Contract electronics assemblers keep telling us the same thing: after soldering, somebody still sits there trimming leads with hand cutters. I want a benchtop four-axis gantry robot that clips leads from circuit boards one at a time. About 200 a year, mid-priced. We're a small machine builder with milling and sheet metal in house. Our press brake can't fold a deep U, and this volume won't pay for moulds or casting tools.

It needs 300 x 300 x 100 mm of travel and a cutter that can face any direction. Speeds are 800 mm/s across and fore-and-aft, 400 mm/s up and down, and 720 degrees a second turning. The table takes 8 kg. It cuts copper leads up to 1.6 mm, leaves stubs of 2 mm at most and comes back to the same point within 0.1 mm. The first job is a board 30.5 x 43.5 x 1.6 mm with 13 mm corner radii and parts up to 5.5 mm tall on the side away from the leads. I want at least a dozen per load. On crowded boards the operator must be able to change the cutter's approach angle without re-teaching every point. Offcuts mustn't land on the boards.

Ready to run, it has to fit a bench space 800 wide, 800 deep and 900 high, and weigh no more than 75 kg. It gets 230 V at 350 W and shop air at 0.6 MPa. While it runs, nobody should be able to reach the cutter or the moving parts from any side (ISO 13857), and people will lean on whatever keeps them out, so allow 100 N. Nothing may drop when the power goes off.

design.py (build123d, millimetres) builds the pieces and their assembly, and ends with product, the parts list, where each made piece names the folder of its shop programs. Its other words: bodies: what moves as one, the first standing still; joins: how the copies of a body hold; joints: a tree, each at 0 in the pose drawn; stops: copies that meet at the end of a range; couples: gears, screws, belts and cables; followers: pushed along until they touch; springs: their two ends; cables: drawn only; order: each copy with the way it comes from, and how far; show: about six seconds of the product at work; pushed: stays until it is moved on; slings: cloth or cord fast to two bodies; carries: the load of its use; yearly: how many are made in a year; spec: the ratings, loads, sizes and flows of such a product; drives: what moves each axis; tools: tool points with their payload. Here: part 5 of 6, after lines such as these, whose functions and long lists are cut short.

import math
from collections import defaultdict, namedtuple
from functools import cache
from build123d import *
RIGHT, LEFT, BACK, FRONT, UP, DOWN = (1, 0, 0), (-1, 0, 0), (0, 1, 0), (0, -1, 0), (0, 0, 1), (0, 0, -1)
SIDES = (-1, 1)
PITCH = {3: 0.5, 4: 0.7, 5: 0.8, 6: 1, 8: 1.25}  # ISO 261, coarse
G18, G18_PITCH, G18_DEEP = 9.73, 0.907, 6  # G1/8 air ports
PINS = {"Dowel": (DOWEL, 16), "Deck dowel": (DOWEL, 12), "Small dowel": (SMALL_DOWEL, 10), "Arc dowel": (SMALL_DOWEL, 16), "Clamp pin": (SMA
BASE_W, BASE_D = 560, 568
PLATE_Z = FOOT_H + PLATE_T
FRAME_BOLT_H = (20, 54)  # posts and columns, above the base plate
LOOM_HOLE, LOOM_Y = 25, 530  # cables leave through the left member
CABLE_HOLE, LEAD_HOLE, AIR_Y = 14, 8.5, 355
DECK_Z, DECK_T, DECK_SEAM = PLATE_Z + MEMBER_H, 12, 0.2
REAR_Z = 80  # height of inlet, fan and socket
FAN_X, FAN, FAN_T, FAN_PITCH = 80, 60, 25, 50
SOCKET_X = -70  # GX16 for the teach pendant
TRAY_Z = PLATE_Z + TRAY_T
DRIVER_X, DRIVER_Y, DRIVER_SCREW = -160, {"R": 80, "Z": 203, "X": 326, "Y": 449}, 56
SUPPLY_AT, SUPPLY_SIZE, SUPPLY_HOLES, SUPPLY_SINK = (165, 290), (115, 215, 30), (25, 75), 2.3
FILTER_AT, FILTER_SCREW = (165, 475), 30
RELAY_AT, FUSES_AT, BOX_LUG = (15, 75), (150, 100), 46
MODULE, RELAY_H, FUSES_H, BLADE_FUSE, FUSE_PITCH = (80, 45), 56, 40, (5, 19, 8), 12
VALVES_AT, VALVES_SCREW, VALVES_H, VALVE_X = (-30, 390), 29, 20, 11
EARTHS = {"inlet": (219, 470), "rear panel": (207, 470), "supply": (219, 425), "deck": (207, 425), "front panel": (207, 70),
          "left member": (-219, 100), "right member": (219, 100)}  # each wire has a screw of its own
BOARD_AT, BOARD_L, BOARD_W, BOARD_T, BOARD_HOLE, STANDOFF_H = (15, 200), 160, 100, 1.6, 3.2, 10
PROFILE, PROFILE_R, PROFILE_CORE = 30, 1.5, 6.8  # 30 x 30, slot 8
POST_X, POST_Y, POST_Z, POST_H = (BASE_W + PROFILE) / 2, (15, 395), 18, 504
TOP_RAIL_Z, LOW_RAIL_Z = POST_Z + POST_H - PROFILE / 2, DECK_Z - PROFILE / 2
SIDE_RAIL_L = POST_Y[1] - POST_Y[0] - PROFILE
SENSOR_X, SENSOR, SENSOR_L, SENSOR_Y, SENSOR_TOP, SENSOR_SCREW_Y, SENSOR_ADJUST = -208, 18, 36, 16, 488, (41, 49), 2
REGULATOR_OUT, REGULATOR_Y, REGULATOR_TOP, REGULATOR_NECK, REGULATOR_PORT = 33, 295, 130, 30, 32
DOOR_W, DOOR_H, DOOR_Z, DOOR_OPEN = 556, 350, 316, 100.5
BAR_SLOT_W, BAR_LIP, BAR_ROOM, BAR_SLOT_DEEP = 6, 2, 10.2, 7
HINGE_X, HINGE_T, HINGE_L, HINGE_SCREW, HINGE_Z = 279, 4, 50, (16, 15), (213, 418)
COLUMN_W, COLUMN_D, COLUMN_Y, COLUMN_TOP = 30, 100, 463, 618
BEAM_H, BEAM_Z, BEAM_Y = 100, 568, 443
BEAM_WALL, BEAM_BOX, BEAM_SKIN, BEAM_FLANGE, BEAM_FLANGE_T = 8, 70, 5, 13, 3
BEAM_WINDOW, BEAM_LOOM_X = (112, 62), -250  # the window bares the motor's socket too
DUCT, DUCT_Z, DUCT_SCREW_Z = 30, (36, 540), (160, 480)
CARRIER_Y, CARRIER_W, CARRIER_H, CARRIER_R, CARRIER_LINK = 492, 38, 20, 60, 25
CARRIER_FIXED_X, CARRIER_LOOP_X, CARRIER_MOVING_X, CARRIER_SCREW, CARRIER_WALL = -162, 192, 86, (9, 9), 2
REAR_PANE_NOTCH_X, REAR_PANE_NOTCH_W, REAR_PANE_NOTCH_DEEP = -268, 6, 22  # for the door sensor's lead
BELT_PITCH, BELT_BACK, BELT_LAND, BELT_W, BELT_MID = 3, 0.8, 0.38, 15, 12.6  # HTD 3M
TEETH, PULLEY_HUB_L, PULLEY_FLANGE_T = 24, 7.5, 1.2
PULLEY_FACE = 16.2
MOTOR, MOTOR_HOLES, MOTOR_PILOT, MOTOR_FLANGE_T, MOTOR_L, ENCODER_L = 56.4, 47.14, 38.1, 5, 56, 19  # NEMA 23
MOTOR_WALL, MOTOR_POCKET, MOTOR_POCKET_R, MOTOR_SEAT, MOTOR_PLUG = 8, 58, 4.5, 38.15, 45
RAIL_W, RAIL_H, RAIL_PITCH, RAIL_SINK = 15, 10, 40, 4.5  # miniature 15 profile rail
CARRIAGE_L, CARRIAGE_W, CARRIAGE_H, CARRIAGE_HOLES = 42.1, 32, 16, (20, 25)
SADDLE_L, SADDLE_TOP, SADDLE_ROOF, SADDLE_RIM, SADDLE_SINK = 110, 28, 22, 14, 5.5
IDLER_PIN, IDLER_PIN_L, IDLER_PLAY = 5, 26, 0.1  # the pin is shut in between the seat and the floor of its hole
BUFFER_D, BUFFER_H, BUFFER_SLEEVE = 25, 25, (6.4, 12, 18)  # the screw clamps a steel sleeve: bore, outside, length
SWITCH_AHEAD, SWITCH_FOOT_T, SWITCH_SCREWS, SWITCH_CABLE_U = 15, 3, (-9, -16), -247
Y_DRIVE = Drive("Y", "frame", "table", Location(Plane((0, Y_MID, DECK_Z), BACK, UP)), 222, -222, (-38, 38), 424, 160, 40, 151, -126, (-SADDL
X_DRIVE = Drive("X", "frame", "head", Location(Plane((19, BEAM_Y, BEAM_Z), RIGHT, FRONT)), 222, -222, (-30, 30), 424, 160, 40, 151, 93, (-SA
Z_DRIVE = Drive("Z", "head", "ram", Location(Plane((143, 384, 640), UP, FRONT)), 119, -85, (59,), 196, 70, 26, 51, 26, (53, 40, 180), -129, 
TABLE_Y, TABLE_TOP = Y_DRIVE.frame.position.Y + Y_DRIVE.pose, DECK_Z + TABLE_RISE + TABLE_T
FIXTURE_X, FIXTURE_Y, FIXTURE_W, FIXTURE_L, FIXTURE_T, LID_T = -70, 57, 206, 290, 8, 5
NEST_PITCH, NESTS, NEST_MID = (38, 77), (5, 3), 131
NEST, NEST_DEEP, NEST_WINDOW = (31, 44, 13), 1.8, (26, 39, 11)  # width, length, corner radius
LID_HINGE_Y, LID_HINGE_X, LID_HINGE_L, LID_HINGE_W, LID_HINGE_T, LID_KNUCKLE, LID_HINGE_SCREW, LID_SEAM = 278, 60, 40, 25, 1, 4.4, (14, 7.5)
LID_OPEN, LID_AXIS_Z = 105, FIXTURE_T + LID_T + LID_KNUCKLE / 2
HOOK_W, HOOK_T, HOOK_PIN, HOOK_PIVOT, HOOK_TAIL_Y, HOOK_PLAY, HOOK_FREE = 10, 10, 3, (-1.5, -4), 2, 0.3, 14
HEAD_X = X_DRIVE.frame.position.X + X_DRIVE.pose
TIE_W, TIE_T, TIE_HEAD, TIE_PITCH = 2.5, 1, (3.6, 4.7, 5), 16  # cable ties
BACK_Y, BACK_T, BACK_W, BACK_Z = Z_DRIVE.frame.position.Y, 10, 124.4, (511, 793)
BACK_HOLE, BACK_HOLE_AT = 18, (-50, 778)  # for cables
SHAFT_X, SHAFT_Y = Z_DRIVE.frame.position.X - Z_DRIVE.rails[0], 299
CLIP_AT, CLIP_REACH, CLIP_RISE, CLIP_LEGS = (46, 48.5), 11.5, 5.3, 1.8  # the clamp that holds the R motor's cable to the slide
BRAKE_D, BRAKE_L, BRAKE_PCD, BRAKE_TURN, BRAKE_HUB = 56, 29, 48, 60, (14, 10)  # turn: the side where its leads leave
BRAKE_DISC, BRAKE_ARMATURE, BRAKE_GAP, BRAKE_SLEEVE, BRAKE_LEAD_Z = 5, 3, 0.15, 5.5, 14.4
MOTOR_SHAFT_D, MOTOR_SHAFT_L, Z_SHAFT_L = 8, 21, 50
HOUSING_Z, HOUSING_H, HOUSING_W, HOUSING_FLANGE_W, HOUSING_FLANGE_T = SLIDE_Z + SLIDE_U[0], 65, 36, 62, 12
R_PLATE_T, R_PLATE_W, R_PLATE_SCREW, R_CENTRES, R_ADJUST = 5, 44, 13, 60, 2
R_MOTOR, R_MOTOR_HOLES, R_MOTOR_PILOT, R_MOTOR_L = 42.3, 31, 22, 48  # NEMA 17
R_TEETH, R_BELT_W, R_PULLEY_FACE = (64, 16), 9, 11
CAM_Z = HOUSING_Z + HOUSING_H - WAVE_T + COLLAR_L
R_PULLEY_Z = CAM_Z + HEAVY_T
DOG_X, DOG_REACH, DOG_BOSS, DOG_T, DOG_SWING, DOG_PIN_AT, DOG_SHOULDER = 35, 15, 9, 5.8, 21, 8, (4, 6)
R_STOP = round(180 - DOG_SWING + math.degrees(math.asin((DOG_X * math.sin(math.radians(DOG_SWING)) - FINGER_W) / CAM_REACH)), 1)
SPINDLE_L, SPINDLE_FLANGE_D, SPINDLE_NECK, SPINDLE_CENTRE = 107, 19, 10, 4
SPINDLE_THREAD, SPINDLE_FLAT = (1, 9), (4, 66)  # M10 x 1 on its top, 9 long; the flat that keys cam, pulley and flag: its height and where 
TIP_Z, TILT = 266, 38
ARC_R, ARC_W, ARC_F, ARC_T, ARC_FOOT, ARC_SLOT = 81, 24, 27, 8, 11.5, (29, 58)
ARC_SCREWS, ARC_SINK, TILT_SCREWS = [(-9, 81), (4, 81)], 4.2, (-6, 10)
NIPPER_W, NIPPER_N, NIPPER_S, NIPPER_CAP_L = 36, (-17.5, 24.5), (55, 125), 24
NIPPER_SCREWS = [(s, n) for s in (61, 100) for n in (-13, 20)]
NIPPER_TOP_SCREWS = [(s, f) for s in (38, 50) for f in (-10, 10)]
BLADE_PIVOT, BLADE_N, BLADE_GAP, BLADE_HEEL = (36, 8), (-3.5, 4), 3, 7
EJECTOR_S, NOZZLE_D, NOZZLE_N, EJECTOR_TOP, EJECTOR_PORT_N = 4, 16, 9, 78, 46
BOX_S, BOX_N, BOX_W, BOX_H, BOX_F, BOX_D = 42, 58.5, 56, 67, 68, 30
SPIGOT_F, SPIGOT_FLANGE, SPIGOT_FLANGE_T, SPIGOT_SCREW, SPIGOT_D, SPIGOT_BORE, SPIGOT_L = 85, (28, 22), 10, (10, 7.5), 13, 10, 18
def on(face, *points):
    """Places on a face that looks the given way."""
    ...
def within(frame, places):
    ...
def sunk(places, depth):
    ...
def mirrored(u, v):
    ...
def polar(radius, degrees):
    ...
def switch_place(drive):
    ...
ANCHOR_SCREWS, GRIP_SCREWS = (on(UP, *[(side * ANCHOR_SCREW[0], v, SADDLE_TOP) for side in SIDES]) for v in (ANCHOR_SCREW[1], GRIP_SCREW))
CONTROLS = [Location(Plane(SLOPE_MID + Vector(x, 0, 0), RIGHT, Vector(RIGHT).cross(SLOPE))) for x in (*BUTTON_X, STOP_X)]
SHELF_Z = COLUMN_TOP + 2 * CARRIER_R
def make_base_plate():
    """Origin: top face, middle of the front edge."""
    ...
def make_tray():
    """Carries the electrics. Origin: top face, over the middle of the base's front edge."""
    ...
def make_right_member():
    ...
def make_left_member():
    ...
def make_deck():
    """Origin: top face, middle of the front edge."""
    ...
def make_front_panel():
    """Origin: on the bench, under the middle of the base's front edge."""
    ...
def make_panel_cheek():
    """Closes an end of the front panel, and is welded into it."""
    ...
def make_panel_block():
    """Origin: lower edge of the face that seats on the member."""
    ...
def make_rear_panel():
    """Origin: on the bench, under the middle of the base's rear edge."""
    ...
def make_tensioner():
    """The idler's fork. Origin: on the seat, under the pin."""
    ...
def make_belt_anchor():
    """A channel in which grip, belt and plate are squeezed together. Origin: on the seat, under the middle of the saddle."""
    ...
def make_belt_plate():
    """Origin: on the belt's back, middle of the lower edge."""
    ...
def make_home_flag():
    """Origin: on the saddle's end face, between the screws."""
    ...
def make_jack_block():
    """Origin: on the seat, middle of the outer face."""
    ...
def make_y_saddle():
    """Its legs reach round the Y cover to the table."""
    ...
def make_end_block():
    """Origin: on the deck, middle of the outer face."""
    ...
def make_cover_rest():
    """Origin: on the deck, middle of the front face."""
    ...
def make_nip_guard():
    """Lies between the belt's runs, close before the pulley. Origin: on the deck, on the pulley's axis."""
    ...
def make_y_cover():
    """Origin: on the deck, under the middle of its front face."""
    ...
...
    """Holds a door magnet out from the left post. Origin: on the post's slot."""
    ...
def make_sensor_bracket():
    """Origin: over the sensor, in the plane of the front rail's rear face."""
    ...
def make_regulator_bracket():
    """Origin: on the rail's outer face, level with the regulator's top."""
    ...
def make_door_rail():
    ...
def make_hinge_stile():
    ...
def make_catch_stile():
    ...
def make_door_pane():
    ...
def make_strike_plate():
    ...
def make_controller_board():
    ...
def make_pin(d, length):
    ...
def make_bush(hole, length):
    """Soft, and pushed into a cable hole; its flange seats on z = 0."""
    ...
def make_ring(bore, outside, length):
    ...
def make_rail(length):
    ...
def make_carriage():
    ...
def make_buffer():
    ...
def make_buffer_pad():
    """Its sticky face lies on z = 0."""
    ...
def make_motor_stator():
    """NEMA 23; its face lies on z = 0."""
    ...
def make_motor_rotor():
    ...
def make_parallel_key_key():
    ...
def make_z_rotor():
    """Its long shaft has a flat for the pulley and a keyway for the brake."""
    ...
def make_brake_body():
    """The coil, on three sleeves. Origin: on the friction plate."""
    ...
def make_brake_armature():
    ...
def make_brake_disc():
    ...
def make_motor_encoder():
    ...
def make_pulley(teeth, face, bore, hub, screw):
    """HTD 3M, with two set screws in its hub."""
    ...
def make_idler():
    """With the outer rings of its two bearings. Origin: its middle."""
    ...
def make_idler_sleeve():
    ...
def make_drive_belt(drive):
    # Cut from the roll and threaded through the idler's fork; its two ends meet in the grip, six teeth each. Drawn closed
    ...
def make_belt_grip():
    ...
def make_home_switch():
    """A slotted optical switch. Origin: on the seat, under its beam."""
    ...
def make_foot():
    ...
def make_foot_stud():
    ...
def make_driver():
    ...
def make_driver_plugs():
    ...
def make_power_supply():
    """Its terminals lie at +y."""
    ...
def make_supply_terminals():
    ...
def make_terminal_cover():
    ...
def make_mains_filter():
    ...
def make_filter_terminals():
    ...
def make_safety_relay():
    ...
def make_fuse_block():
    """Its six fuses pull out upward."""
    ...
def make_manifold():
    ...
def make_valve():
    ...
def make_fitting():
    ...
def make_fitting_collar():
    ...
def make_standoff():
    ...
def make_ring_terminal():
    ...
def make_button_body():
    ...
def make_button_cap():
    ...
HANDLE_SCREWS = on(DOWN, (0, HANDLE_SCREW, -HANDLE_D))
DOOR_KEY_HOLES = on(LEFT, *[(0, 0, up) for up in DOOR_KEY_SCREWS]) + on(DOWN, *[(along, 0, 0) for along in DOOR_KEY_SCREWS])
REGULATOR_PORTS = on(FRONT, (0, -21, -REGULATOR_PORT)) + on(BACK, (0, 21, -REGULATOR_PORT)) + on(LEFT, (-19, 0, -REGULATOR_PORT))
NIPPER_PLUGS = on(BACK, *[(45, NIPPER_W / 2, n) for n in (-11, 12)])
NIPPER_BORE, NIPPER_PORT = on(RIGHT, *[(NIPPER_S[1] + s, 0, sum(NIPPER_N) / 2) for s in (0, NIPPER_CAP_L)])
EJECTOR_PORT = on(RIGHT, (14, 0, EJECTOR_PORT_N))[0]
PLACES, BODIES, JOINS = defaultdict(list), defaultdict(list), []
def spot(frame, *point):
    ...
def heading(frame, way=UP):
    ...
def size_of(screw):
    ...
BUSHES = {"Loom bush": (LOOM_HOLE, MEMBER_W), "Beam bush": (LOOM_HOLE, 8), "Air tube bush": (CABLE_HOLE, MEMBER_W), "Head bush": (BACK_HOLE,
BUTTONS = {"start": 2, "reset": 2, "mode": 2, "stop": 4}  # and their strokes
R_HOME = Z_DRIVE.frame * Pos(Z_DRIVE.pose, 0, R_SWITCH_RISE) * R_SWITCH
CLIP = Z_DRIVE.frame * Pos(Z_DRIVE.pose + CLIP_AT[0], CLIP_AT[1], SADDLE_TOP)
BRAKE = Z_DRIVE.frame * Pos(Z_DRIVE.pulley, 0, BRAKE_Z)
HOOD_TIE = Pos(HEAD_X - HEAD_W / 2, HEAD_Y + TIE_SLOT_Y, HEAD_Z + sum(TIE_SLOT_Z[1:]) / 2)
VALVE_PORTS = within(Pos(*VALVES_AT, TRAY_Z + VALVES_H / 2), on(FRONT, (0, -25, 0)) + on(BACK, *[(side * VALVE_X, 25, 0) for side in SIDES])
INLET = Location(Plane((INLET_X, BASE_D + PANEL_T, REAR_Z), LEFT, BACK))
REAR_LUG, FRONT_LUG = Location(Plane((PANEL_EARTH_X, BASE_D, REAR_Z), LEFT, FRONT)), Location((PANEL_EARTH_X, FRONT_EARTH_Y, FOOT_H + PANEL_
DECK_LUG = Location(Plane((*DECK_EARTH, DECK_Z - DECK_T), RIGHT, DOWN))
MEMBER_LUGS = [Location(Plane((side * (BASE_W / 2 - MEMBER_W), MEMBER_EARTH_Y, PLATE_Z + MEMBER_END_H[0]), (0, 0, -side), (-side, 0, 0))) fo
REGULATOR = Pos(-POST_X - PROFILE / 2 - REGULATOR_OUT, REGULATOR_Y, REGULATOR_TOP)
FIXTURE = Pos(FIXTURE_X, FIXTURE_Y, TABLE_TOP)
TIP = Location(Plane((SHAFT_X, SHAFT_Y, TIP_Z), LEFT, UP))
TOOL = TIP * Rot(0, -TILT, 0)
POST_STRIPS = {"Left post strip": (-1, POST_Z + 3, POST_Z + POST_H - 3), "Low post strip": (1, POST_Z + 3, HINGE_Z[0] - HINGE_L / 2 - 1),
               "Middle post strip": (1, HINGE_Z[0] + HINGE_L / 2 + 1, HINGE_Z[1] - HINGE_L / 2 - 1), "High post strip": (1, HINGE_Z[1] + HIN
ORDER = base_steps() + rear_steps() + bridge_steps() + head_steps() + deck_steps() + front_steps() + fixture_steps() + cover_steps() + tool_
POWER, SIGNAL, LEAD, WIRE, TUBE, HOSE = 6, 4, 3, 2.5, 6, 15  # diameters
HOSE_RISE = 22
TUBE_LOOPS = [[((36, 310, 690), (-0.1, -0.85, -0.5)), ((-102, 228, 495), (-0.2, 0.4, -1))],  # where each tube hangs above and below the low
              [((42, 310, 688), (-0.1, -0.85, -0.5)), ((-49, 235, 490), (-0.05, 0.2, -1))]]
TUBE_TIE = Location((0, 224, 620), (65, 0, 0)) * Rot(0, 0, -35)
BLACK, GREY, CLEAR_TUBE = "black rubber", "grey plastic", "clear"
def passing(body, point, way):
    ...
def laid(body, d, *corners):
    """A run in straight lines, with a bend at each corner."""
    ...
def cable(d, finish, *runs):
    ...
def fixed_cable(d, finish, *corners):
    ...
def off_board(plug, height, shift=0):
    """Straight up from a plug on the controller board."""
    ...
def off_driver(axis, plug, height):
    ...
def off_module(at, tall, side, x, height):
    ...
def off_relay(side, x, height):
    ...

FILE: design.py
def off_fuses(side, x, height):
    return off_module(FUSES_AT, FUSES_H, side, x, height)


def supply_terminal(k):
    """From the right: L, N, earth, three of 0 V, three of 24 V."""
    return Vector(SUPPLY_AT[0] + (4 - k) * 9.5, SUPPLY_AT[1] + SUPPLY_SIZE[1] / 2 - 9.5, TRAY_Z + 20.8)


def off_supply(k, height):
    x, y, z = supply_terminal(k)
    return [(x, y, z), (x, y + 22, z), (x, y + 22, height)]


def off_fitting(at, length):
    return [spot(at, 0, 0, 20), spot(at, 0, 0, 20 + length)]


def off_home_switch(drive):
    """From the switch through the wall that it stands on."""
    start, hole = switch_place(drive) * Pos(-3.2, 0, 12), (SWITCH_CABLE_U, drive.rails[0])
    return [spot(drive.frame * start, 0, 0, 0), spot(drive.frame, *hole, 12), spot(drive.frame, *hole, -32)]


def up_the_duct(x, y, z, top):
    """Out through the left member and up behind the left column."""
    return [(-BASE_W / 2 + 62, LOOM_Y + y, z), (-POST_X + x, LOOM_Y + y, z), (-POST_X + x, LOOM_Y + y, top)]


def to_the_head(d, corners, lane, lift=0):
    """On from the duct, over the beam's edge and round the carrier's loop."""
    y, z, r = CARRIER_Y + lane, COLUMN_TOP + CARRIER_H / 2 + CARRIER_R, CARRIER_R + lift
    over = [(CARRIER_FIXED_X - 60, corners[-1][1], z - r + 4), (CARRIER_FIXED_X - 26, y, z - r), (CARRIER_LOOP_X, y, z - r)]
    return laid("frame", d, *corners, *over) + [passing("frame", (CARRIER_LOOP_X + r, y, z), UP), passing("frame", (CARRIER_LOOP_X, y, z + r), LEFT)]


def out_of_carrier(lane, x, lift=0):
    return [(at, CARRIER_Y + lane, SHELF_Z + CARRIER_H / 2 + lift) for at in (CARRIER_MOVING_X + 5, x)]


def mains_cables():
    wires = []
    for k, (side, colour) in enumerate(((1, "brown"), (-1, "blue"))):
        x, z = FILTER_AT[0] + side * 7, TRAY_Z + 15
        wires += [cable(WIRE, f"{colour} plastic", [passing("frame", spot(INLET, -side * 7, -15.5, -32), FRONT), passing("frame", (x, FILTER_AT[1] + 33, z), FRONT)]),
                  cable(WIRE, f"{colour} plastic", [passing("frame", (x, FILTER_AT[1] - 33, z), FRONT), *laid("frame", WIRE, supply_terminal(k) + (0, 11, 0), supply_terminal(k))])]
    pin, (rear, front, deck) = Vector(spot(INLET, 0, -11.5, -32)), (Vector(spot(lug, 0, 18, 2.5)) for lug in (REAR_LUG, FRONT_LUG, DECK_LUG))
    runs = {"inlet": [pin, pin + (0, -12, 0), (EARTHS["inlet"][0], pin.Y - 12, pin.Z - 8)], "rear panel": [rear, rear + (0, 0, -11), rear + (-22, -30, -11)],
            "supply": [*off_supply(2, 90), (EARTHS["supply"][0], EARTHS["supply"][1] + 32, 90)], "deck": [deck, (deck.X, EARTHS["deck"][1] + 30, deck.Z)],
            "front panel": [front, front + (-14, 0, 0), front + (-14, 0, 26), (front.X - 14, 20, front.Z + 26), (EARTHS["front panel"][0], 50, front.Z + 36),
                            (EARTHS["front panel"][0], EARTHS["front panel"][1] + 42, front.Z + 36)]}
    for name, lug in zip(("left member", "right member"), MEMBER_LUGS):
        runs[name] = [spot(lug, 0, 18, 2.5), spot(lug, 0, 30, 2.5), (EARTHS[name][0], EARTHS[name][1] + 42, TRAY_Z + 5)]
    for name, run in runs.items():
        barrel = Vector(*EARTHS[name], TRAY_Z + 2.5) + (0, 18, 0)
        wires.append(fixed_cable(WIRE, "green plastic", *run, barrel + (0, 12, 0), barrel))
    return wires


def base_cables():
    sensor, rail = (SENSOR_X, SENSOR_Y + SENSOR_L, SENSOR_TOP - SENSOR / 2), PROFILE / 2 + LEAD - POST_X
    duct = up_the_duct(-2.5, -3.5, PLATE_Z + FRAME_BOLT_H[1] + 5, DUCT_Z[1] + 14)
    cables = [fixed_cable(SIGNAL, f"{colour} plastic", *off_supply(k, height), *off_fuses(1, x, height)[::-1]) for colour, k, x, height in (("black", 3, 30, 93), ("red", 6, 22, 98))]
    cables += [fixed_cable(SIGNAL, GREY, *off_fuses(1, 12, 92), *off_board("supply", 92)[::-1]), fixed_cable(SIGNAL, GREY, *off_fuses(1, 4, 100), *off_relay(1, 26, 100)[::-1])]
    for k, axis in enumerate(DRIVER_Y):
        cables += [fixed_cable(5, GREY, *off_fuses(1, 8 * k - 28, 106 + 3 * k), *off_driver(axis, "supply", 106 + 3 * k)[::-1]),
                   fixed_cable(LEAD, "yellow plastic", *off_relay(1, 8 * k - 28, 101 + 3 * k), *off_driver(axis, "torque off", 101 + 3 * k)[::-1]),
                   fixed_cable(SIGNAL, GREY, *off_board(f"{axis} drive", 90 + 4 * k), *off_driver(axis, "signal", 90 + 4 * k)[::-1])]
    for k, at in enumerate(CONTROLS[:-1]):
        below = Vector(spot(at, 0, 0, -48))
        cables.append(fixed_cable(LEAD, GREY, spot(at, 0, 0, -33), below, (below.X, 36, 102), *off_board("buttons", 102, 4 * k - 4)[::-1]))
    cables.append(fixed_cable(LEAD, "yellow plastic", spot(CONTROLS[1], 4, 0, -33), spot(CONTROLS[1], 4, 0, -48), *off_relay(-1, 0, 0)[1::-1]))
    for side, plug in zip(SIDES, ("nipper", "ejector")):
        x, y = VALVES_AT[0] + side * VALVE_X, VALVES_AT[1] - 48
        cables.append(fixed_cable(LEAD, BLACK, (x, y, TRAY_Z + VALVES_H + 35), (x, y, 110), *off_board(plug, 110)[::-1]))
    fan, socket = Vector(FAN_X - FAN / 2, BASE_D - FAN_T / 2, REAR_Z), Vector(SOCKET_X, BASE_D - 10.5, REAR_Z)
    return cables + [
        fixed_cable(SIGNAL, GREY, *off_relay(1, 12, 99), *off_board("relay", 99)[::-1]),
        fixed_cable(SIGNAL, "yellow plastic", spot(CONTROLS[-1], 0, 0, -34), spot(CONTROLS[-1], 0, 0, -56), (RELAY_AT[0] + 24, 16, TRAY_Z + 28), off_relay(-1, 24, 0)[0]),
        fixed_cable(LEAD, BLACK, sensor, Vector(sensor) + (0, 16, 0), (rail, sensor[1] + 30, TOP_RAIL_Z - 8), (rail, COLUMN_Y, TOP_RAIL_Z - 8),
                    (REAR_PANE_NOTCH_X, LOOM_Y - 10, TOP_RAIL_Z - 8), (REAR_PANE_NOTCH_X, LOOM_Y - 10, DUCT_Z[1] + 14),
                    *duct[::-1], (duct[0][0], LOOM_Y - 60, 108), (duct[0][0], 24, 108), *off_relay(-1, -24, 108)[::-1]),
        fixed_cable(LEAD, BLACK, fan, fan + (-12, 0, 0), fan + (-12, -110, 10), *off_board("fan", 90)[::-1]),
        fixed_cable(SIGNAL, GREY, socket, socket + (0, -30, 0), socket + (0, -90, 34), *off_board("pendant", 114)[::-1]),
        fixed_cable(LEAD, BLACK, *off_home_switch(Y_DRIVE), *off_board("Y home", DECK_Z - 32)[::-1]),
        fixed_cable(TUBE, "blue plastic", *off_fitting(REGULATOR * REGULATOR_PORTS[1], 23), (-POST_X - 5, AIR_Y, PLATE_Z + FRAME_BOLT_H[1]), (-150, AIR_Y, PLATE_Z + FRAME_BOLT_H[1]),
                    (-85, 300, 70), *off_fitting(VALVE_PORTS[0], 45)[::-1])]


def axis_cables():
    """Motors, home switches and the brake. The R axis's two cables lie in a loose bow under the head's top, which pays out as Z goes down."""
    high, low, rear, window = PLATE_Z + FRAME_BOLT_H[1] - 1, PLATE_Z + FRAME_BOLT_H[0] + 4, BEAM_Y + BEAM_BOX, Vector(HEAD_X + BACK_HOLE_AT[0], BACK_Y, BACK_HOLE_AT[1])
    y_socket, x_socket, z_socket = (Vector(spot(d.frame * Pos(d.pulley, 0, -MOTOR_WALL) * Rot(0, 0, d.plug), MOTOR / 2 + 8, 0, -MOTOR_PLUG)) for d in (Y_DRIVE, X_DRIVE, Z_DRIVE))
    r_socket = Vector(SHAFT_X + R_CENTRES, SHAFT_Y + R_MOTOR / 2 + 7, HOUSING_Z + HOUSING_H + 8 - R_MOTOR_L)
    clip = Vector(spot(CLIP, 0, -CLIP_REACH, CLIP_RISE))
    y_plug, z_home, r_home = off_driver("Y", "motor", 0), Vector(spot(Z_DRIVE.frame * switch_place(Z_DRIVE), -3.2, 0, 12)), Vector(spot(R_HOME, 0, 6.7, 8))

    def motor_run(axis, y, height, top):
        return off_driver(axis, "motor", height) + up_the_duct(4, y, high, top)

    def lead_run(plug, y, top):
        start = up_the_duct(-2.5, y, low, top)
        return off_board(plug, 100) + [(*start[0][:2], 100)] + start

    def through_window(plug, y, lift):
        """A lead from the board to the back plate's window, in which the three lie one above the other."""
        x, hole = 74 - lift, window + (3.5, 0, lift)
        return to_the_head(LEAD, lead_run(plug, y, 584), 12.5, lift), [*out_of_carrier(12.5, x, lift), (x, 470, 760 + lift), (hole.X, 420, hole.Z)], hole

    (brake_run, to_brake, brake_hole), (z_run, to_z, z_hole), (r_run, to_r, r_hole) = (through_window(*lead) for lead in (("brake", 8, 4), ("Z home", -4, 0), ("R home", 0, -4)))
    coil, clear_of_coil = (Vector(spot(BRAKE, *polar(BRAKE_D / 2 + off, BRAKE_TURN), BRAKE_LEAD_Z)) for off in (0, 16))
    return [
        fixed_cable(POWER, BLACK, *y_plug[:2], (-45, y_plug[0][1], y_socket.Z), (y_socket.X, y_plug[0][1], y_socket.Z), y_socket),
        fixed_cable(POWER, BLACK, *motor_run("X", 6, 104, BEAM_Z - 3), (BEAM_LOOM_X + 3, LOOM_Y + 10, BEAM_Z - 3), (BEAM_LOOM_X + 3, x_socket.Y - 1, BEAM_Z - 3), x_socket),
        fixed_cable(LEAD, BLACK, *lead_run("X home", 4, BEAM_Z + 4), (BEAM_LOOM_X - 3, LOOM_Y + 4, BEAM_Z + 4), (BEAM_LOOM_X - 3, rear - 18, BEAM_Z + 4), *off_home_switch(X_DRIVE)[::-1]),
        cable(POWER, BLACK, to_the_head(POWER, motor_run("Z", -6, 110, 584), -12.5), laid("head", POWER, *out_of_carrier(-12.5, 64), (64, z_socket.Y - 2, z_socket.Z), z_socket)),
        cable(POWER, BLACK, to_the_head(POWER, motor_run("R", 0, 116, 584), -6), laid("head", POWER, *out_of_carrier(-6, 57), (57, 440, window.Z), (window.X - 3.5, 420, window.Z), window + (-3.5, -20, 0)),
              [passing("head", window + (-3.5, -95, -4), FRONT), passing("head", window + (20, -122, -14), RIGHT)],
              laid("ram", POWER, clip + (0, -62, 40), clip + (0, 0, 30), clip + (0, 0, -14), (r_socket.X - 12, clip.Y, r_socket.Z + 39), (r_socket.X, clip.Y, r_socket.Z), r_socket)),
        cable(LEAD, BLACK, brake_run, laid("head", LEAD, *to_brake, (brake_hole.X, coil.Y, brake_hole.Z), clear_of_coil, coil)),
        cable(LEAD, BLACK, z_run, laid("head", LEAD, *to_z, (z_hole.X, z_home.Y, z_hole.Z), (z_home.X, z_home.Y, z_hole.Z), z_home)),
        cable(LEAD, BLACK, r_run, laid("head", LEAD, *to_r, r_hole + (0, -20, 0)), [passing("head", r_hole + (0, -80, -6), FRONT), passing("head", r_hole + (12, -94, -16), RIGHT)],
              laid("ram", LEAD, r_home + (5, -38, 32), r_home + (0, 0, 24), r_home))]


def air_tubes():
    """From each valve through the carrier, round the head's left side and down in a slack loop to the tool; then the suction hose from the ejector to the scrap box."""
    ejector = TOOL * Pos(EJECTOR_S, 0, 0)
    ports, tubes = (TOOL * NIPPER_PORT, ejector * EJECTOR_PORT), []
    for k, (valve, port, loop) in enumerate(zip(VALVE_PORTS[1:], ports, TUBE_LOOPS)):
        y, lane, off = 7 * k - 3.5, 7 - 6.5 * k, (k - 1.5) * TUBE
        tied = spot(HOOD_TIE, off, 2 * TIE_PITCH, 0), spot(HOOD_TIE, off, -2 * TIE_PITCH, 0)
        run = [*off_fitting(valve, 20), (6 * k - 86, LOOM_Y + y, PLATE_Z + FRAME_BOLT_H[0] - 3), *up_the_duct(-8.5, y, PLATE_Z + FRAME_BOLT_H[0] - 3, 584)[1:]]
        tubes.append(cable(TUBE, CLEAR_TUBE, to_the_head(TUBE, run, lane), laid("head", TUBE, *out_of_carrier(lane, tied[0][0]), *tied),
                           [passing("head", *loop[0]), passing("head", spot(TUBE_TIE, off, 0, 0), heading(TUBE_TIE, FRONT)), passing("head", *loop[1]), passing("nipper", spot(port, 0, 0, 20), heading(port, DOWN))]))
    start, end = Vector(spot(ejector, 0, 0, EJECTOR_TOP)), Vector(spot(TOOL, BOX_S, SPIGOT_F, BOX_N + BOX_H / 2 + SPIGOT_FLANGE_T + SPIGOT_L))
    up = Vector(heading(TOOL))
    level, high = start + up * ((end - start).dot(up) + HOSE_RISE), end + up * HOSE_RISE
    crown = (level + high) / 2 + up * (high - level).length / 2
    return tubes + [cable(HOSE, CLEAR_TUBE, [passing("nipper", start, up), passing("nipper", level, up), passing("nipper", crown, high - level), passing("nipper", high, -up), passing("nipper", end, -up)])]


def tube_tie():
    """Binds the two tubes where they hang free."""
    r = TUBE / 2 + TIE_T / 2
    points = [((-0.5 * TUBE, 0, r), LEFT), ((-1.5 * TUBE, 0, r), LEFT), ((-1.5 * TUBE - r, 0, 0), DOWN), ((-1.5 * TUBE, 0, -r), RIGHT), ((-0.5 * TUBE, 0, -r), RIGHT), ((r - 0.5 * TUBE, 0, 0), UP)]
    return cable(TIE_T, BLACK, [passing("head", spot(TUBE_TIE, *point), heading(TUBE_TIE, way)) for point, way in points + points[:1]])


CABLES = mains_cables() + base_cables() + axis_cables() + air_tubes() + [tube_tie()]


# ================================================================ Product
ALUMINIUM, EXTRUDED, STEEL = "aluminium 6061-T6", "aluminium 6063-T6", "steel DC01"
ANODISED, PANEL_PAINT, HEAD_PAINT = "anodised aluminium", "#dfe1e4 paint", "#d9d8d2 paint"


def made(material, finish, *names, **more):
    return {name: {"folder": name.lower().replace(" ", "_"), "material": material, "finish": finish, **more} for name in names}


def thread(d, start, end, male=False, pitch=None):
    return {"male": male, "d": d, "pitch": pitch or PITCH[d], "from": list(start), "to": list(end)}


def threads(d, places, depth, pitch=None):
    return [thread(d, spot(at, 0, 0, 0), spot(at, 0, 0, -depth), pitch=pitch) for at in places]


def bought(name, material, finish, grams, tapped=None, **more):
    return {"bought": name, "material": material, "finish": finish, "grams": grams, **({"threads": tapped} if tapped else {}), **more}


def screw_entry(name):
    """Screws are named by their kind and size."""
    standard = next((number for word, number in (("utton", "ISO7380"), ("Sunk", "ISO10642"), ("et screw", "ISO4026")) if word in name), "ISO4762")
    return {"bought": f"{standard} {size_of(name)}", "finish": "blackened steel" if name.startswith(("Black", "Tilt")) else "stainless steel"}


def pulley_entry(teeth, width, bore, hub, screw, grams):
    seats = on(RIGHT, (hub / 2, 0, PULLEY_HUB_L / 2)) + on(BACK, (0, hub / 2, PULLEY_HUB_L / 2))
    return bought(f"timing pulley HTD 3M, {teeth} teeth, {width} mm belt, bore {bore}, hub {hub} x {PULLEY_HUB_L}", "aluminium", "aluminium", grams, threads(screw, seats, (hub - bore) / 2))


def guide_entries(kind, length):
    name = f"profile rail and carriage miniature 15, standard, {length} long, 4.61 kN"
    holes = on(UP, *[(u, v, CARRIAGE_H) for u, v in mirrored(CARRIAGE_HOLES[0] / 2, CARRIAGE_HOLES[1] / 2)])
    return {f"{kind} rail": bought(name, "bearing steel", "ground steel", round(1.06 * length)), f"{kind} carriage": bought(name, "bearing steel", "ground steel", 59, threads(3, holes, 4))}


MOTOR_NAME = "closed-loop stepper motor NEMA 23, 1.2 N m, 4 A, with 1000-line encoder"
Z_MOTOR_NAME = f"{MOTOR_NAME}, shaft {Z_SHAFT_L} long with flat and keyway"
R_MOTOR_NAME = "closed-loop stepper motor NEMA 17, 0.59 N m, 2 A, with 1000-line encoder"
BRAKE_NAME = "spring-applied brake 1 N m, 24 V, bore 8, 56 x 29"
IDLER_NAME = "toothed idler pulley HTD 3M, 24 teeth, 15 mm belt, on two sealed ball bearings with a spacer, bore 5"
DRIVER_NAME = "closed-loop stepper driver 24 V, 6 A peak, step and direction, with two-channel safe torque off"
EJECTOR_NAME = "inline air ejector for chips, 10 bore, G1/8, 0.6 MPa, with needle valve"
SUPPLY_NAME = "switch-mode power supply in a case, 230 V to 24 V DC, 350 W, 14.6 A, fan cooled"
FILTER_NAME = "mains filter 250 V 6 A, with shrouded terminals"
VALVES_NAME = "valve bank, two 3/2 solenoid valves 24 V DC 3 W on a G1/8 manifold"
NIPPER_NAME = "air nipper, single acting cylinder, 0.6 MPa, 500 N at the blades, for copper wire to 1.6 mm"
FITTING_NAME = "straight push-in air fitting for 6 mm tube, G1/8, 10 bar"
INLET_NAME = "mains inlet IEC 60320 C14 with two-pole switch and 4 A fuse, screwed flange"
BUTTON_NAME = "panel push button 16 mm, momentary, flush, 2 NO, 3 A"
STOP_NAME = "emergency stop button 16 mm, 27 mm head, twist release, 2 NC"
FOOT_NAME = "rubber foot with stud 40 x 25, M8 x 23, 72 kg"
BUFFER_NAME = "stop buffer 25 x 25 with a steel sleeve for M6, polyurethane 90 Shore A"
FAN_NAME = "axial fan 60 x 60 x 25, 24 V 2 W, 38 m3/h"
GAUGE_NAME = "pressure gauge 42 mm, 0 to 1 MPa, back entry G1/8"
REGULATOR_NAME = "air pressure regulator G1/8, 0.05 to 0.9 MPa, with panel ring"
HANDLE_NAME = "recessed pull handle 104 x 43, aluminium with end caps"
DOOR_HINGE_NAME = "profile hinge 50 x 50, zinc, 15 kg a pair"
LID_HINGE_NAME = "butt hinge 40 x 23 x 1, stainless, 2 screws a leaf"
G18_STUD = [thread(G18, (0, 0, 0), (0, 0, -G18_DEEP), True, G18_PITCH)]

PIECES = {
    **made(ALUMINIUM, "aluminium", "Base plate", "Tray"),
    **made(ALUMINIUM, "#a9adb4 paint", "Deck"),
    **made(ALUMINIUM, ANODISED, "Panel block", "Tensioner", "Belt anchor", "Jack block", "Y saddle", "End block", "Cover rest", "Nip guard", "Table", "X saddle", "Back plate", "Head floor", "Z slide",
           "Brake mount", "R housing", "R motor plate", "Stop dog", "Shaft clamp", "Tilt arc", "Nipper plate", "Nozzle holder", "Filter block", "Scrap box", "Hose spigot"),
    **made(ALUMINIUM, "aluminium", "Fixture base", "Fixture lid", "Lid stop", "Hinge bar", "Keeper", "Latch block", "Hook"),
    **made(EXTRUDED, ANODISED, "Left member", "Right member", "Left column", "Right column", "Beam", "Beam cover", "Front post", "Rear post", "Front rail", "Side rail", "Door rail", "Hinge stile", "Catch stile"),
    **made(STEEL, PANEL_PAINT, "Front panel", "Panel cheek", "Rear panel"),
    **made(STEEL, HEAD_PAINT, "Head cover", "Head side", "Head top"),
    **made(STEEL, "dark grey paint", "Column cap", "Access cover"),
    **made(STEEL, "black paint", "Sensor bracket", "Carrier shelf"),
    **made(STEEL, "zinc steel", "Home flag", "R home flag", "Stop cam", "Belt plate", "Catch plate", "Strike plate", "Regulator bracket"),
    **made("stainless steel 304", "stainless steel", "Y cover", "Friction plate"),
    **made("steel C45", "ground steel", "Tool shaft"),
    **made("steel C45", "ground steel", "R spindle", threads=[thread(SPINDLE_NECK, (0, 0, SPINDLE_L), (0, 0, SPINDLE_L - SPINDLE_THREAD[1]), True, SPINDLE_THREAD[0])]),
    **made("free-cutting steel 11SMnPb30", "steel", "Inner spacer", "Pulley collar"),
    **made("spring steel", "steel", "Latch spring"),
    **made("acrylic", "clear", "Side pane", "Rear pane", "Rear pane cheek", "Door pane"),
    **made("acrylic", "#14161c plastic", "Box window"),
    **made("foam", "black rubber", "Filter foam"),
    **made("FR4", "green plastic", "Controller board"),
    **{name: screw_entry(name) for name in PLACES if " screw M" in name},
    **guide_entries("Long", Y_DRIVE.rail_l), **guide_entries("Z", Z_DRIVE.rail_l),
    "Nut M3": {"bought": "ISO4032 M3"}, "Lock nut": {"bought": "ISO10511 M4"}, "Spindle nut": {"bought": "ISO4035 M10x1"},
    **{name: {"bought": f"ISO2338 {d}x{length}"} for name, (d, length) in PINS.items()},
    "Idler pin": {"bought": "ISO2338 5x26"}, "Hook pin": {"bought": "ISO2338 3x18"}, "Buffer pad": {"bought": "FOOT 20x6"},
    "Shaft bearing inner ring": {"bought": "BEARING 6902"}, "Shaft bearing outer ring": {"bought": "BEARING 6902"},
    "Shaft pin": bought("slotted spring pin ISO 8752 3 x 14, heavy duty, 6.32 kN", "spring steel", "blackened steel", 0.46, flexible=True),
    "Shoulder screw": bought("shoulder screw 4 x 6, M3, 12.9", "alloy steel", "blackened steel", 1.7, [thread(3, (0, 0, -1.5), (0, 0, -7), True)]),
    "Shaft key": bought("parallel key DIN6885 A 2 x 2 x 8, steel C45", "steel C45", "steel", 0.24),
    "Window plug": bought("hole plug 6 mm, flat head 8.5, panel 0.8 to 2.5", "PA6", "black plastic", 0.21, flexible=True),
    "Wave washer": bought("wave spring washer for bearing 6001, 27.6 x 23 x 0.3, 40 N", "spring steel", "blackened steel", 0.4, flexible=True),
    **{name: bought(f"push-in cable bush for a {hole:g} mm hole, {length} long, soft", "TPE", "black rubber", round(hole * (length + 3) / 200, 1)) for name, (hole, length) in BUSHES.items()},
    "Cable clamp": bought("moulded clamp for one 6 mm cable, 12 wide, M5", "PA6", "black plastic", 1.1),
    "Cable tie": bought("cable tie 2.5 x 100, nylon, 80 N", "PA6", "black plastic", 0.2, flexible=True),
    "Door gasket": bought("U glazing strip for a 4 mm pane, 1620 long", "rubber EPDM", "black rubber", 24),
    "Hammer nut": bought("hammer nut for profile 30, slot 8, M5, steel", "mild steel", "zinc steel", 3.6, [thread(5, (0, 0, 1.6), (0, 0, -4.2))]),
    "Pane washer": bought("large or penny washer ISO7093 M5, 15 x 1, zinc steel", "mild steel", "zinc steel", 1.21), "Pane wave washer": {"bought": "DIN137 M5"},
    "Panel nut": bought("panel nut M16 x 1", "brass", "nickel", 2.4, [thread(16, (0, 0, 0), (0, 0, 3), pitch=1)]),
    "Buffer": bought(BUFFER_NAME, "TPU", "black rubber", 11.5), "Buffer sleeve": bought(BUFFER_NAME, "steel", "zinc steel", 11.4),
    "Motor stator": bought(MOTOR_NAME, "steel", "black paint", 540), "Motor rotor": bought(MOTOR_NAME, "steel", "steel", 190), "Motor encoder": bought(MOTOR_NAME, "PA6", "black plastic", 70),
    "Z motor stator": bought(Z_MOTOR_NAME, "steel", "black paint", 540), "Z motor rotor": bought(Z_MOTOR_NAME, "steel", "steel", 200), "Z motor encoder": bought(Z_MOTOR_NAME, "PA6", "black plastic", 70),
    "Brake body": bought(BRAKE_NAME, "mild steel S235", "zinc steel", 254), "Brake armature": bought(BRAKE_NAME, "mild steel S235", "steel", 51), "Brake disc": bought(BRAKE_NAME, "aluminium", "black paint", 25),
    "R motor stator": bought(R_MOTOR_NAME, "steel", "black paint", 300, threads(3, on(UP, *mirrored(R_MOTOR_HOLES / 2, R_MOTOR_HOLES / 2)), 4.5)),
    "R motor rotor": bought(R_MOTOR_NAME, "steel", "steel", 75), "R motor encoder": bought(R_MOTOR_NAME, "PA6", "black plastic", 45),

    "Motor pulley": pulley_entry(TEETH, BELT_W, 8, 16, 4, 19), "R shaft pulley": pulley_entry(R_TEETH[0], R_BELT_W, 10, 25, 4, 107), "R motor pulley": pulley_entry(R_TEETH[1], R_BELT_W, 5, 14, 3, 8),
    "Idler": bought(IDLER_NAME, "aluminium", "aluminium", 17), "Idler sleeve": bought(IDLER_NAME, "steel", "steel", 5),
    **{name: bought("timing belt HTD 3M, 3 mm pitch, 15 wide, open, 960 long, glass cord", "rubber", "black rubber", 36, flexible=True) for name in ("Y belt", "X belt")},
    "Z belt": bought("timing belt HTD 3M, 3 mm pitch, 15 wide, open, 480 long, glass cord", "rubber", "black rubber", 18, flexible=True),
    "R belt": bought("timing belt HTD 3M, 3 mm pitch, 9 wide, endless, 249 long, glass cord", "rubber", "black rubber", 5, flexible=True),
    "Belt grip": bought("toothed clamp plate for HTD 3M, 15 mm belt, 12 teeth, 2 x M3", "aluminium", "aluminium", 14, threads(3, sunk(GRIP_SCREWS, SADDLE_TOP - SADDLE_ROOF), 9)),
    "Switch spacer": bought("spacer sleeve 3.2 x 6 x 6", "brass", "nickel", 1),
    "Home switch": bought("slotted optical home switch, 5 mm slot, 5 to 24 V, NPN", "PBT", "black plastic", 4),
    "Cable carrier": bought("cable carrier chain 16 x 32 inside, bend radius 60, 26 links with end brackets", "PA6", "black plastic", 260),
    "Wiring duct": bought("wiring duct 30 x 30, 504 long", "PVC", "grey plastic", 120),
    "Foot": bought(FOOT_NAME, "rubber", "black rubber", 29), "Foot stud": bought(FOOT_NAME, "steel", "zinc steel", 25, [thread(8, (0, 0, 0), (0, 0, 23), True)]),
    "Driver": bought(DRIVER_NAME, "aluminium", "black paint", 260), "Driver plugs": bought(DRIVER_NAME, "PA6", "green plastic", 20),
    "Power supply": bought(SUPPLY_NAME, "aluminium", "aluminium", 725, threads(4, on(DOWN, *mirrored(*SUPPLY_HOLES)), 4)),
    "Supply terminals": bought(SUPPLY_NAME, "PA6", "black plastic", 35), "Terminal cover": bought(SUPPLY_NAME, "PC", "clear", 2.6),
    "Mains filter": bought(FILTER_NAME, "steel", "zinc steel", 100), "Filter terminals": bought(FILTER_NAME, "PA6", "black plastic", 5),
    "Safety relay": bought("safety relay 24 V DC, two channels for stop button and OSSD sensor, monitored reset, 2 NO at once and 2 NO after 0.3 s, 6 A", "PA6", "yellow plastic", 210),
    "Fuse block": bought("DC blade fuse block 32 V with 0 V bar, six ways: 3 x 5 A, 3 A, 2 x 2 A", "PA6", "black plastic", 150),
    "Earth terminal": bought("ring terminal M4, 1.5 mm2, earth", "copper", "tin", 1),
    "Manifold": bought(VALVES_NAME, "aluminium", "aluminium", 170, threads(G18, within(Pos(-VALVES_AT[0], -VALVES_AT[1], -TRAY_Z), VALVE_PORTS), 8, G18_PITCH)), "Valve": bought(VALVES_NAME, "PA6", "black plastic", 105),
    "Air fitting": bought(FITTING_NAME, "brass", "nickel", 14, G18_STUD), "Air fitting collar": bought(FITTING_NAME, "POM", "#2a62c4 plastic", 0.3),
    "Standoff": bought("brass board standoff M3 x 10 with 6 mm stud", "brass", "brass", 2, [thread(3, (0, 0, 0), (0, 0, -6), True), thread(3, (0, 0, STANDOFF_H), (0, 0, STANDOFF_H - 7))]),
    "Mains inlet": bought(INLET_NAME, "PA6", "black plastic", 28), "Mains switch": bought(INLET_NAME, "PC", "red plastic", 1.5),
    "Fan frame": bought(FAN_NAME, "PBT", "black plastic", 38), "Fan rotor": bought(FAN_NAME, "PBT", "dark grey plastic", 26),
    "Pendant socket": bought("round panel socket GX16 for the pendant, 5 pins, 5 A", "zinc", "nickel", 12, [thread(16, (0, 0, 0), (0, 0, 11.5), True, 1)]),
    "Button body": bought(BUTTON_NAME, "stainless steel 304", "stainless steel", 14, [thread(16, (0, 0, 0), (0, 0, -15), True, 1)]), "Button cap": bought(BUTTON_NAME, "stainless steel 304", "stainless steel", 2.3),
    "Stop button body": bought(STOP_NAME, "PA6", "black plastic", 10, [thread(16, (0, 0, 0), (0, 0, -9.5), True, 1)]), "Stop button head": bought(STOP_NAME, "PA6", "#b51c22 plastic", 6),
    "Door hinge fixed leaf": bought(DOOR_HINGE_NAME, "zinc", "#b4b7bc paint", 38), "Door hinge moving leaf": bought(DOOR_HINGE_NAME, "zinc", "#b4b7bc paint", 30),
    "Lid hinge fixed leaf": bought(LID_HINGE_NAME, "stainless steel 304", "stainless steel", 6), "Lid hinge moving leaf": bought(LID_HINGE_NAME, "stainless steel 304", "stainless steel", 4),
    "Handle grip": bought(HANDLE_NAME, "aluminium", ANODISED, 32), "Handle cap": bought(HANDLE_NAME, "PA6", "black plastic", 5, threads(4, HANDLE_SCREWS, 9)),
    "Handle clip": bought("clamping clip for recessed handles, 4 mm panel, M4", "steel", "zinc steel", 1.4),
    "Door corner key": bought("inner corner key for 30 x 15 door profile, 55 x 55, M4", "steel", "zinc steel", 34, threads(4, sunk(DOOR_KEY_HOLES, BAR_LIP), 4.6)),
    "Corner bracket": bought("die-cast corner bracket for profile 30, 35 x 35 x 28", "aluminium A380", "aluminium", 26),
    "Post cap": bought("end cap for profile 30 x 30, slot 8", "PA6", "black plastic", 4),
    **{name: bought(f"cover strip for slot 8, {length:g} long", "PVC", "#b9bcc2 plastic", round(length / 55, 1), flexible=True)
       for name, length in {"Side rail strip": SIDE_RAIL_L, "Front rail strip": BASE_W, **{name: high - low for name, (_, low, high) in POST_STRIPS.items()}}.items()},
    "Door magnet": bought("pot magnet 12 x 12 with M4 thread, 15 N", "steel", "nickel", 9, threads(4, [Pos()], 8)),
    "Door sensor": bought("fail-safe inductive sensor 18 x 18 x 36, two OSSD outputs, 5 mm range, 24 V", "PBT", "#d9a017 plastic", 25, threads(3, on(UP, *[(0, y - PROFILE, 0) for y in SENSOR_SCREW_Y]), 8)),
    "Regulator": bought(REGULATOR_NAME, "aluminium", "black paint", 160, threads(G18, REGULATOR_PORTS, 8, G18_PITCH) + [thread(REGULATOR_NECK, (0, 0, 0), (0, 0, 9), True, 1.5)]),
    "Regulator ring": bought("panel ring M30 x 1.5 for air regulators", "POM", "#c8321e plastic", 4, [thread(REGULATOR_NECK, (0, 0, 0), (0, 0, 6), pitch=1.5)]),
    "Gauge": bought(GAUGE_NAME, "steel", "black paint", 55, G18_STUD), "Gauge dial": bought(GAUGE_NAME, "aluminium", "white paint", 3),
    "Nipper body": bought(NIPPER_NAME, "aluminium", "#a04a22 paint", 250, threads(4, NIPPER_PLUGS, 6) + threads(30, [NIPPER_BORE], 8, 1)
                          + threads(3, on(BACK, *[(s, NIPPER_W / 2, n) for s, n in NIPPER_SCREWS]) + on(UP, *[(s, f, NIPPER_N[1]) for s, f in NIPPER_TOP_SCREWS]), 7)),
    "Nipper cap": bought(NIPPER_NAME, "aluminium", "black paint", 55, threads(G18, [NIPPER_PORT], 8, G18_PITCH) + [thread(30, spot(NIPPER_BORE, 0, 0, 0), spot(NIPPER_BORE, 0, 0, -7), True, 1)]),
    "Front blade": bought(NIPPER_NAME, "hardened tool steel", "blackened steel", 30), "Rear blade": bought(NIPPER_NAME, "hardened tool steel", "blackened steel", 30),
    "Ejector": bought(EJECTOR_NAME, "aluminium", "aluminium", 38, threads(G18, [EJECTOR_PORT], 7, G18_PITCH)), "Ejector knob": bought(EJECTOR_NAME, "steel", "blackened steel", 7),
}

LINEAR = (Y_DRIVE, X_DRIVE, Z_DRIVE)
BLADE_SHUT = round(math.degrees(math.atan(BLADE_GAP / 2 / BLADE_PIVOT[0])), 2)


def joint(name, kind, fixed, moving, at, axis, limits=None, **more):
    return {"name": name, "type": kind, "on": fixed, "moves": moving, "at": list(at), "axis": list(axis), **({"range": list(limits)} if limits else {}), **more}


def ends(drive):
    return [side * drive.stroke - drive.pose for side in SIDES]


JOINTS = [
    *[joint(d.name, "slide", d.fixed, d.moving, spot(d.frame, d.pose, sum(d.rails) / len(d.rails), RAIL_H), heading(d.frame, RIGHT), ends(d)) for d in LINEAR],
    joint("R", "hinge", "ram", "spindle", (SHAFT_X, SHAFT_Y, HOUSING_Z + HOUSING_H / 2), UP, (-R_STOP, R_STOP)),
    joint("dog", "hinge", "ram", "dog", (SHAFT_X + DOG_X, SHAFT_Y, CAM_Z), DOWN, (-DOG_SWING, DOG_SWING)),
    *[joint(f"{d.name} {wheel}", "hinge", d.fixed, f"{d.name} {wheel}", spot(d.frame, u, 0, BELT_MID), heading(d.frame)) for d in LINEAR for wheel, u in (("rotor", d.pulley), ("idler", d.idler))],
    joint("R rotor", "hinge", "ram", "R rotor", (SHAFT_X + R_CENTRES, SHAFT_Y, R_PULLEY_Z), UP),
    joint("tilt", "hinge", "spindle", "nipper", spot(TIP, 0, ARC_F, 0), BACK, (ARC_SLOT[0] - TILT - TILT_SCREWS[0], ARC_SLOT[1] - TILT - TILT_SCREWS[1]), holds_by=["Tilt screw M4x16-1", "Tilt arc-1"]),
    *[joint(name, "hinge", "nipper", name, spot(TOOL, BLADE_PIVOT[0], side * BLADE_PIVOT[1], 0), heading(TOOL, (0, 0, side)), (0, BLADE_SHUT)) for name, side in (("front blade", 1), ("rear blade", -1))],
    joint("hook", "hinge", "table", "hook", spot(FIXTURE, 0, *HOOK_PIVOT), RIGHT, (0, HOOK_FREE)),
    joint("lid", "hinge", "table", "lid", spot(FIXTURE, 0, LID_HINGE_Y, LID_AXIS_Z), LEFT, (0, LID_OPEN), holds_by="hand", after={"hook": HOOK_FREE, "X": ends(X_DRIVE)[1], "R": 90}),
    # A hand swings the door, and two magnets hold it shut
    joint("door", "hinge", "frame", "door", (HINGE_X, -HINGE_T, DOOR_Z), UP, (-DOOR_OPEN, 180 - DOOR_OPEN), holds_by="hand"),
    *[joint(f"{name} button", "slide", "frame", f"{name} button", spot(at, 0, 0, 0), heading(at, DOWN), (0, stroke), holds_by="hand") for (name, stroke), at in zip(BUTTONS.items(), CONTROLS)],
]

NEST_X, NEST_Y = FIXTURE_X + 2 * NEST_PITCH[0] - SHAFT_X, SHAFT_Y - FIXTURE_Y - NEST_MID
CUT_Z = TABLE_TOP + FIXTURE_T - NEST_DEEP + 1.6 + 1 - TIP_Z  # the blades' tips stop 1 mm above a 1.6 mm board
SNIP = [{"move": {"front blade": BLADE_SHUT, "rear blade": BLADE_SHUT}, "seconds": 0.15}, {"move": {"front blade": 0, "rear blade": 0}, "seconds": 0.15}]
SHOW = [{"move": {"door": -DOOR_OPEN}, "seconds": 0.9}, {"move": {"X": NEST_X, "Y": NEST_Y - NEST_PITCH[1]}, "seconds": 0.6}, {"move": {"Z": CUT_Z}, "seconds": 0.35}, *SNIP,
        {"move": {"Z": CUT_Z + 25, "R": 90, "X": NEST_X - 2 * NEST_PITCH[0], "Y": NEST_Y}, "seconds": 0.6}, {"move": {"Z": CUT_Z}, "seconds": 0.2}, *SNIP,
        {"move": {"Z": CUT_Z + 25, "R": -60, "X": NEST_X - 4 * NEST_PITCH[0], "Y": NEST_Y + NEST_PITCH[1]}, "seconds": 0.7}, {"move": {"Z": CUT_Z}, "seconds": 0.2}, *SNIP,
        {"move": {"Z": 0}, "seconds": 0.3}, {"move": {"X": 0, "Y": 0, "R": 0}, "seconds": 0.7}, {"move": {"door": 0}, "seconds": 0.8}]

if __name__ == "__main__":
    assembly = Compound(children=[
        *[at * make_base_plate() for at in PLACES["Base plate"]],  # Base plate
        *[at * make_tray() for at in PLACES["Tray"]],  # Tray
        *[at * make_controller_board() for at in PLACES["Controller board"]],  # Controller board
        *[at * make_deck() for at in PLACES["Deck"]],  # Deck
        *[at * make_tensioner() for at in PLACES["Tensioner"]],  # Tensioner
        *[at * make_y_saddle() for at in PLACES["Y saddle"]],  # Y saddle
        *[at * make_home_flag() for at in PLACES["Home flag"]],  # Home flag
        *[at * make_belt_anchor() for at in PLACES["Belt anchor"]],  # Belt anchor
        *[at * make_belt_plate() for at in PLACES["Belt plate"]],  # Belt plate
        *[at * make_nip_guard() for at in PLACES["Nip guard"]],  # Nip guard
        *[at * make_end_block() for at in PLACES["End block"]],  # End block
        *[at * make_cover_rest() for at in PLACES["Cover rest"]],  # Cover rest
        *[at * make_y_cover() for at in PLACES["Y cover"]],  # Y cover
        *[at * make_left_member() for at in PLACES["Left member"]],  # Left member
        *[at * make_right_member() for at in PLACES["Right member"]],  # Right member
        *[at * make_panel_block() for at in PLACES["Panel block"]],  # Panel block
        *[at * make_front_panel() for at in PLACES["Front panel"]],  # Front panel
        *[at * make_panel_cheek() for at in PLACES["Panel cheek"]],  # Panel cheek
        *[at * make_rear_panel() for at in PLACES["Rear panel"]],  # Rear panel
        *[at * make_left_column() for at in PLACES["Left column"]],  # Left column
        *[at * make_right_column() for at in PLACES["Right column"]],  # Right column
        *[at * make_beam() for at in PLACES["Beam"]],  # Beam
        *[at * make_access_cover() for at in PLACES["Access cover"]],  # Access cover
        *[at * make_x_saddle() for at in PLACES["X saddle"]],  # X saddle
        *[at * make_jack_block() for at in PLACES["Jack block"]],  # Jack block
        *[at * make_beam_cover() for at in PLACES["Beam cover"]],  # Beam cover
        *[at * make_column_cap() for at in PLACES["Column cap"]],  # Column cap
        *[at * make_table() for at in PLACES["Table"]],  # Table
        *[at * make_latch_block() for at in PLACES["Latch block"]],  # Latch block
        *[at * make_latch_spring() for at in PLACES["Latch spring"]],  # Latch spring
        *[at * make_hook() for at in PLACES["Hook"]],  # Hook
        *[at * make_fixture_base() for at in PLACES["Fixture base"]],  # Fixture base
        *[at * make_hinge_bar() for at in PLACES["Hinge bar"]],  # Hinge bar
        *[at * make_fixture_lid() for at in PLACES["Fixture lid"]],  # Fixture lid
        *[at * make_lid_stop() for at in PLACES["Lid stop"]],  # Lid stop
        *[at * make_keeper() for at in PLACES["Keeper"]],  # Keeper
        *[at * make_back_plate() for at in PLACES["Back plate"]],  # Back plate
        *[at * make_carrier_shelf() for at in PLACES["Carrier shelf"]],  # Carrier shelf
        *[at * make_z_slide() for at in PLACES["Z slide"]],  # Z slide
        *[at * make_brake_mount() for at in PLACES["Brake mount"]],  # Brake mount
        *[at * make_friction_plate() for at in PLACES["Friction plate"]],  # Friction plate
        *[at * make_tool_shaft() for at in PLACES["Tool shaft"]],  # Tool shaft
        *[at * make_r_spindle() for at in PLACES["R spindle"]],  # R spindle
        *[at * make_r_housing() for at in PLACES["R housing"]],  # R housing
        *[at * make_inner_spacer() for at in PLACES["Inner spacer"]],  # Inner spacer
        *[at * make_r_motor_plate() for at in PLACES["R motor plate"]],  # R motor plate
        *[at * make_pulley_collar() for at in PLACES["Pulley collar"]],  # Pulley collar
        *[at * make_r_flag() for at in PLACES["R home flag"]],  # R home flag
        *[at * make_stop_cam() for at in PLACES["Stop cam"]],  # Stop cam
        *[at * make_stop_dog() for at in PLACES["Stop dog"]],  # Stop dog
        *[at * make_head_floor() for at in PLACES["Head floor"]],  # Head floor
        *[at * make_head_cover() for at in PLACES["Head cover"]],  # Head cover
        *[at * make_head_side() for at in PLACES["Head side"]],  # Head side
        *[at * make_head_top() for at in PLACES["Head top"]],  # Head top
        *[at * make_nipper_plate() for at in PLACES["Nipper plate"]],  # Nipper plate
        *[at * make_nozzle_holder() for at in PLACES["Nozzle holder"]],  # Nozzle holder
        *[at * make_shaft_clamp() for at in PLACES["Shaft clamp"]],  # Shaft clamp
        *[at * make_tilt_arc() for at in PLACES["Tilt arc"]],  # Tilt arc
        *[at * make_filter_block() for at in PLACES["Filter block"]],  # Filter block
        *[at * make_scrap_box() for at in PLACES["Scrap box"]],  # Scrap box
        *[at * make_box_window() for at in PLACES["Box window"]],  # Box window
        *[at * make_hose_spigot() for at in PLACES["Hose spigot"]],  # Hose spigot
        *[at * make_filter_foam() for at in PLACES["Filter foam"]],  # Filter foam
        *[at * make_front_post() for at in PLACES["Front post"]],  # Front post
        *[at * make_rear_post() for at in PLACES["Rear post"]],  # Rear post
        *[at * make_side_rail() for at in PLACES["Side rail"]],  # Side rail
        *[at * make_front_rail() for at in PLACES["Front rail"]],  # Front rail
        *[at * make_catch_plate() for at in PLACES["Catch plate"]],  # Catch plate
        *[at * make_sensor_bracket() for at in PLACES["Sensor bracket"]],  # Sensor bracket
        *[at * make_regulator_bracket() for at in PLACES["Regulator bracket"]],  # Regulator bracket
        *[at * make_side_pane() for at in PLACES["Side pane"]],  # Side pane
        *[at * make_rear_pane() for at in PLACES["Rear pane"]],  # Rear pane
        *[at * make_rear_pane_cheek() for at in PLACES["Rear pane cheek"]],  # Rear pane cheek
        *[at * make_door_pane() for at in PLACES["Door pane"]],  # Door pane
        *[at * make_door_rail() for at in PLACES["Door rail"]],  # Door rail
        *[at * make_catch_stile() for at in PLACES["Catch stile"]],  # Catch stile
        *[at * make_hinge_stile() for at in PLACES["Hinge stile"]],  # Hinge stile
        *[at * make_strike_plate() for at in PLACES["Strike plate"]],  # Strike plate
        *[at * make_foot_stud() for at in PLACES["Foot stud"]],  # Foot stud
        *[at * make_foot() for at in PLACES["Foot"]],  # Foot
        *[at * make_power_supply() for at in PLACES["Power supply"]],  # Power supply
        *[at * make_supply_terminals() for at in PLACES["Supply terminals"]],  # Supply terminals
        *[at * make_terminal_cover() for at in PLACES["Terminal cover"]],  # Terminal cover
        *[at * make_driver() for at in PLACES["Driver"]],  # Driver
        *[at * make_driver_plugs() for at in PLACES["Driver plugs"]],  # Driver plugs
        *[at * make_mains_filter() for at in PLACES["Mains filter"]],  # Mains filter
        *[at * make_filter_terminals() for at in PLACES["Filter terminals"]],  # Filter terminals
        *[at * make_safety_relay() for at in PLACES["Safety relay"]],  # Safety relay
        *[at * make_fuse_block() for at in PLACES["Fuse block"]],  # Fuse block
        *[at * make_ring_terminal() for at in PLACES["Earth terminal"]],  # Earth terminal
        *[at * make_manifold() for at in PLACES["Manifold"]],  # Manifold
        *[at * make_valve() for at in PLACES["Valve"]],  # Valve
        *[at * make_fitting() for at in PLACES["Air fitting"]],  # Air fitting
        *[at * make_fitting_collar() for at in PLACES["Air fitting collar"]],  # Air fitting collar
        *[at * make_standoff() for at in PLACES["Standoff"]],  # Standoff
        *[at * make_bush(*BUSHES["Lead bush"]) for at in PLACES["Lead bush"]],  # Lead bush
        *[at * make_carriage() for at in PLACES["Long carriage"]],  # Long carriage
        *[at * make_rail(Y_DRIVE.rail_l) for at in PLACES["Long rail"]],  # Long rail
        *[at * make_buffer() for at in PLACES["Buffer"]],  # Buffer
        *[at * make_ring(*BUFFER_SLEEVE) for at in PLACES["Buffer sleeve"]],  # Buffer sleeve
        *[at * make_buffer_pad() for at in PLACES["Buffer pad"]],  # Buffer pad
        *[at * make_home_switch() for at in PLACES["Home switch"]],  # Home switch
        *[at * make_motor_stator() for at in PLACES["Motor stator"]],  # Motor stator
        *[at * make_motor_encoder() for at in PLACES["Motor encoder"]],  # Motor encoder
        *[at * make_motor_rotor() for at in PLACES["Motor rotor"]],  # Motor rotor
        *[at * make_motor_stator() for at in PLACES["Z motor stator"]],  # Z motor stator
        *[at * make_motor_encoder() for at in PLACES["Z motor encoder"]],  # Z motor encoder
        *[at * make_z_rotor() for at in PLACES["Z motor rotor"]],  # Z motor rotor
        *[at * make_parallel_key_key() for at in PLACES["Shaft key"]],  # Shaft key
        *[at * make_brake_body() for at in PLACES["Brake body"]],  # Brake body
        *[at * make_brake_armature() for at in PLACES["Brake armature"]],  # Brake armature
        *[at * make_brake_disc() for at in PLACES["Brake disc"]],  # Brake disc
        *[at * make_pulley(TEETH, PULLEY_FACE, MOTOR_SHAFT_D, 16, 4) for at in PLACES["Motor pulley"]],  # Motor pulley
        *[at * make_idler() for at in PLACES["Idler"]],  # Idler
        *[at * make_idler_sleeve() for at in PLACES["Idler sleeve"]],  # Idler sleeve
        *[at * make_pin(IDLER_PIN, IDLER_PIN_L) for at in PLACES["Idler pin"]],  # Idler pin
        *[at * make_drive_belt(Y_DRIVE) for at in PLACES["Y belt"]],  # Y belt
        *[at * make_belt_grip() for at in PLACES["Belt grip"]],  # Belt grip
        *[at * make_bush(*BUSHES["Loom bush"]) for at in PLACES["Loom bush"]],  # Loom bush
        *[at * make_bush(*BUSHES["Air tube bush"]) for at in PLACES["Air tube bush"]],  # Air tube bush
        *[at * make_button_body() for at in PLACES["Button body"]],  # Button body
        *[at * make_button_cap() for at in PLACES["Button cap"]],  # Button cap
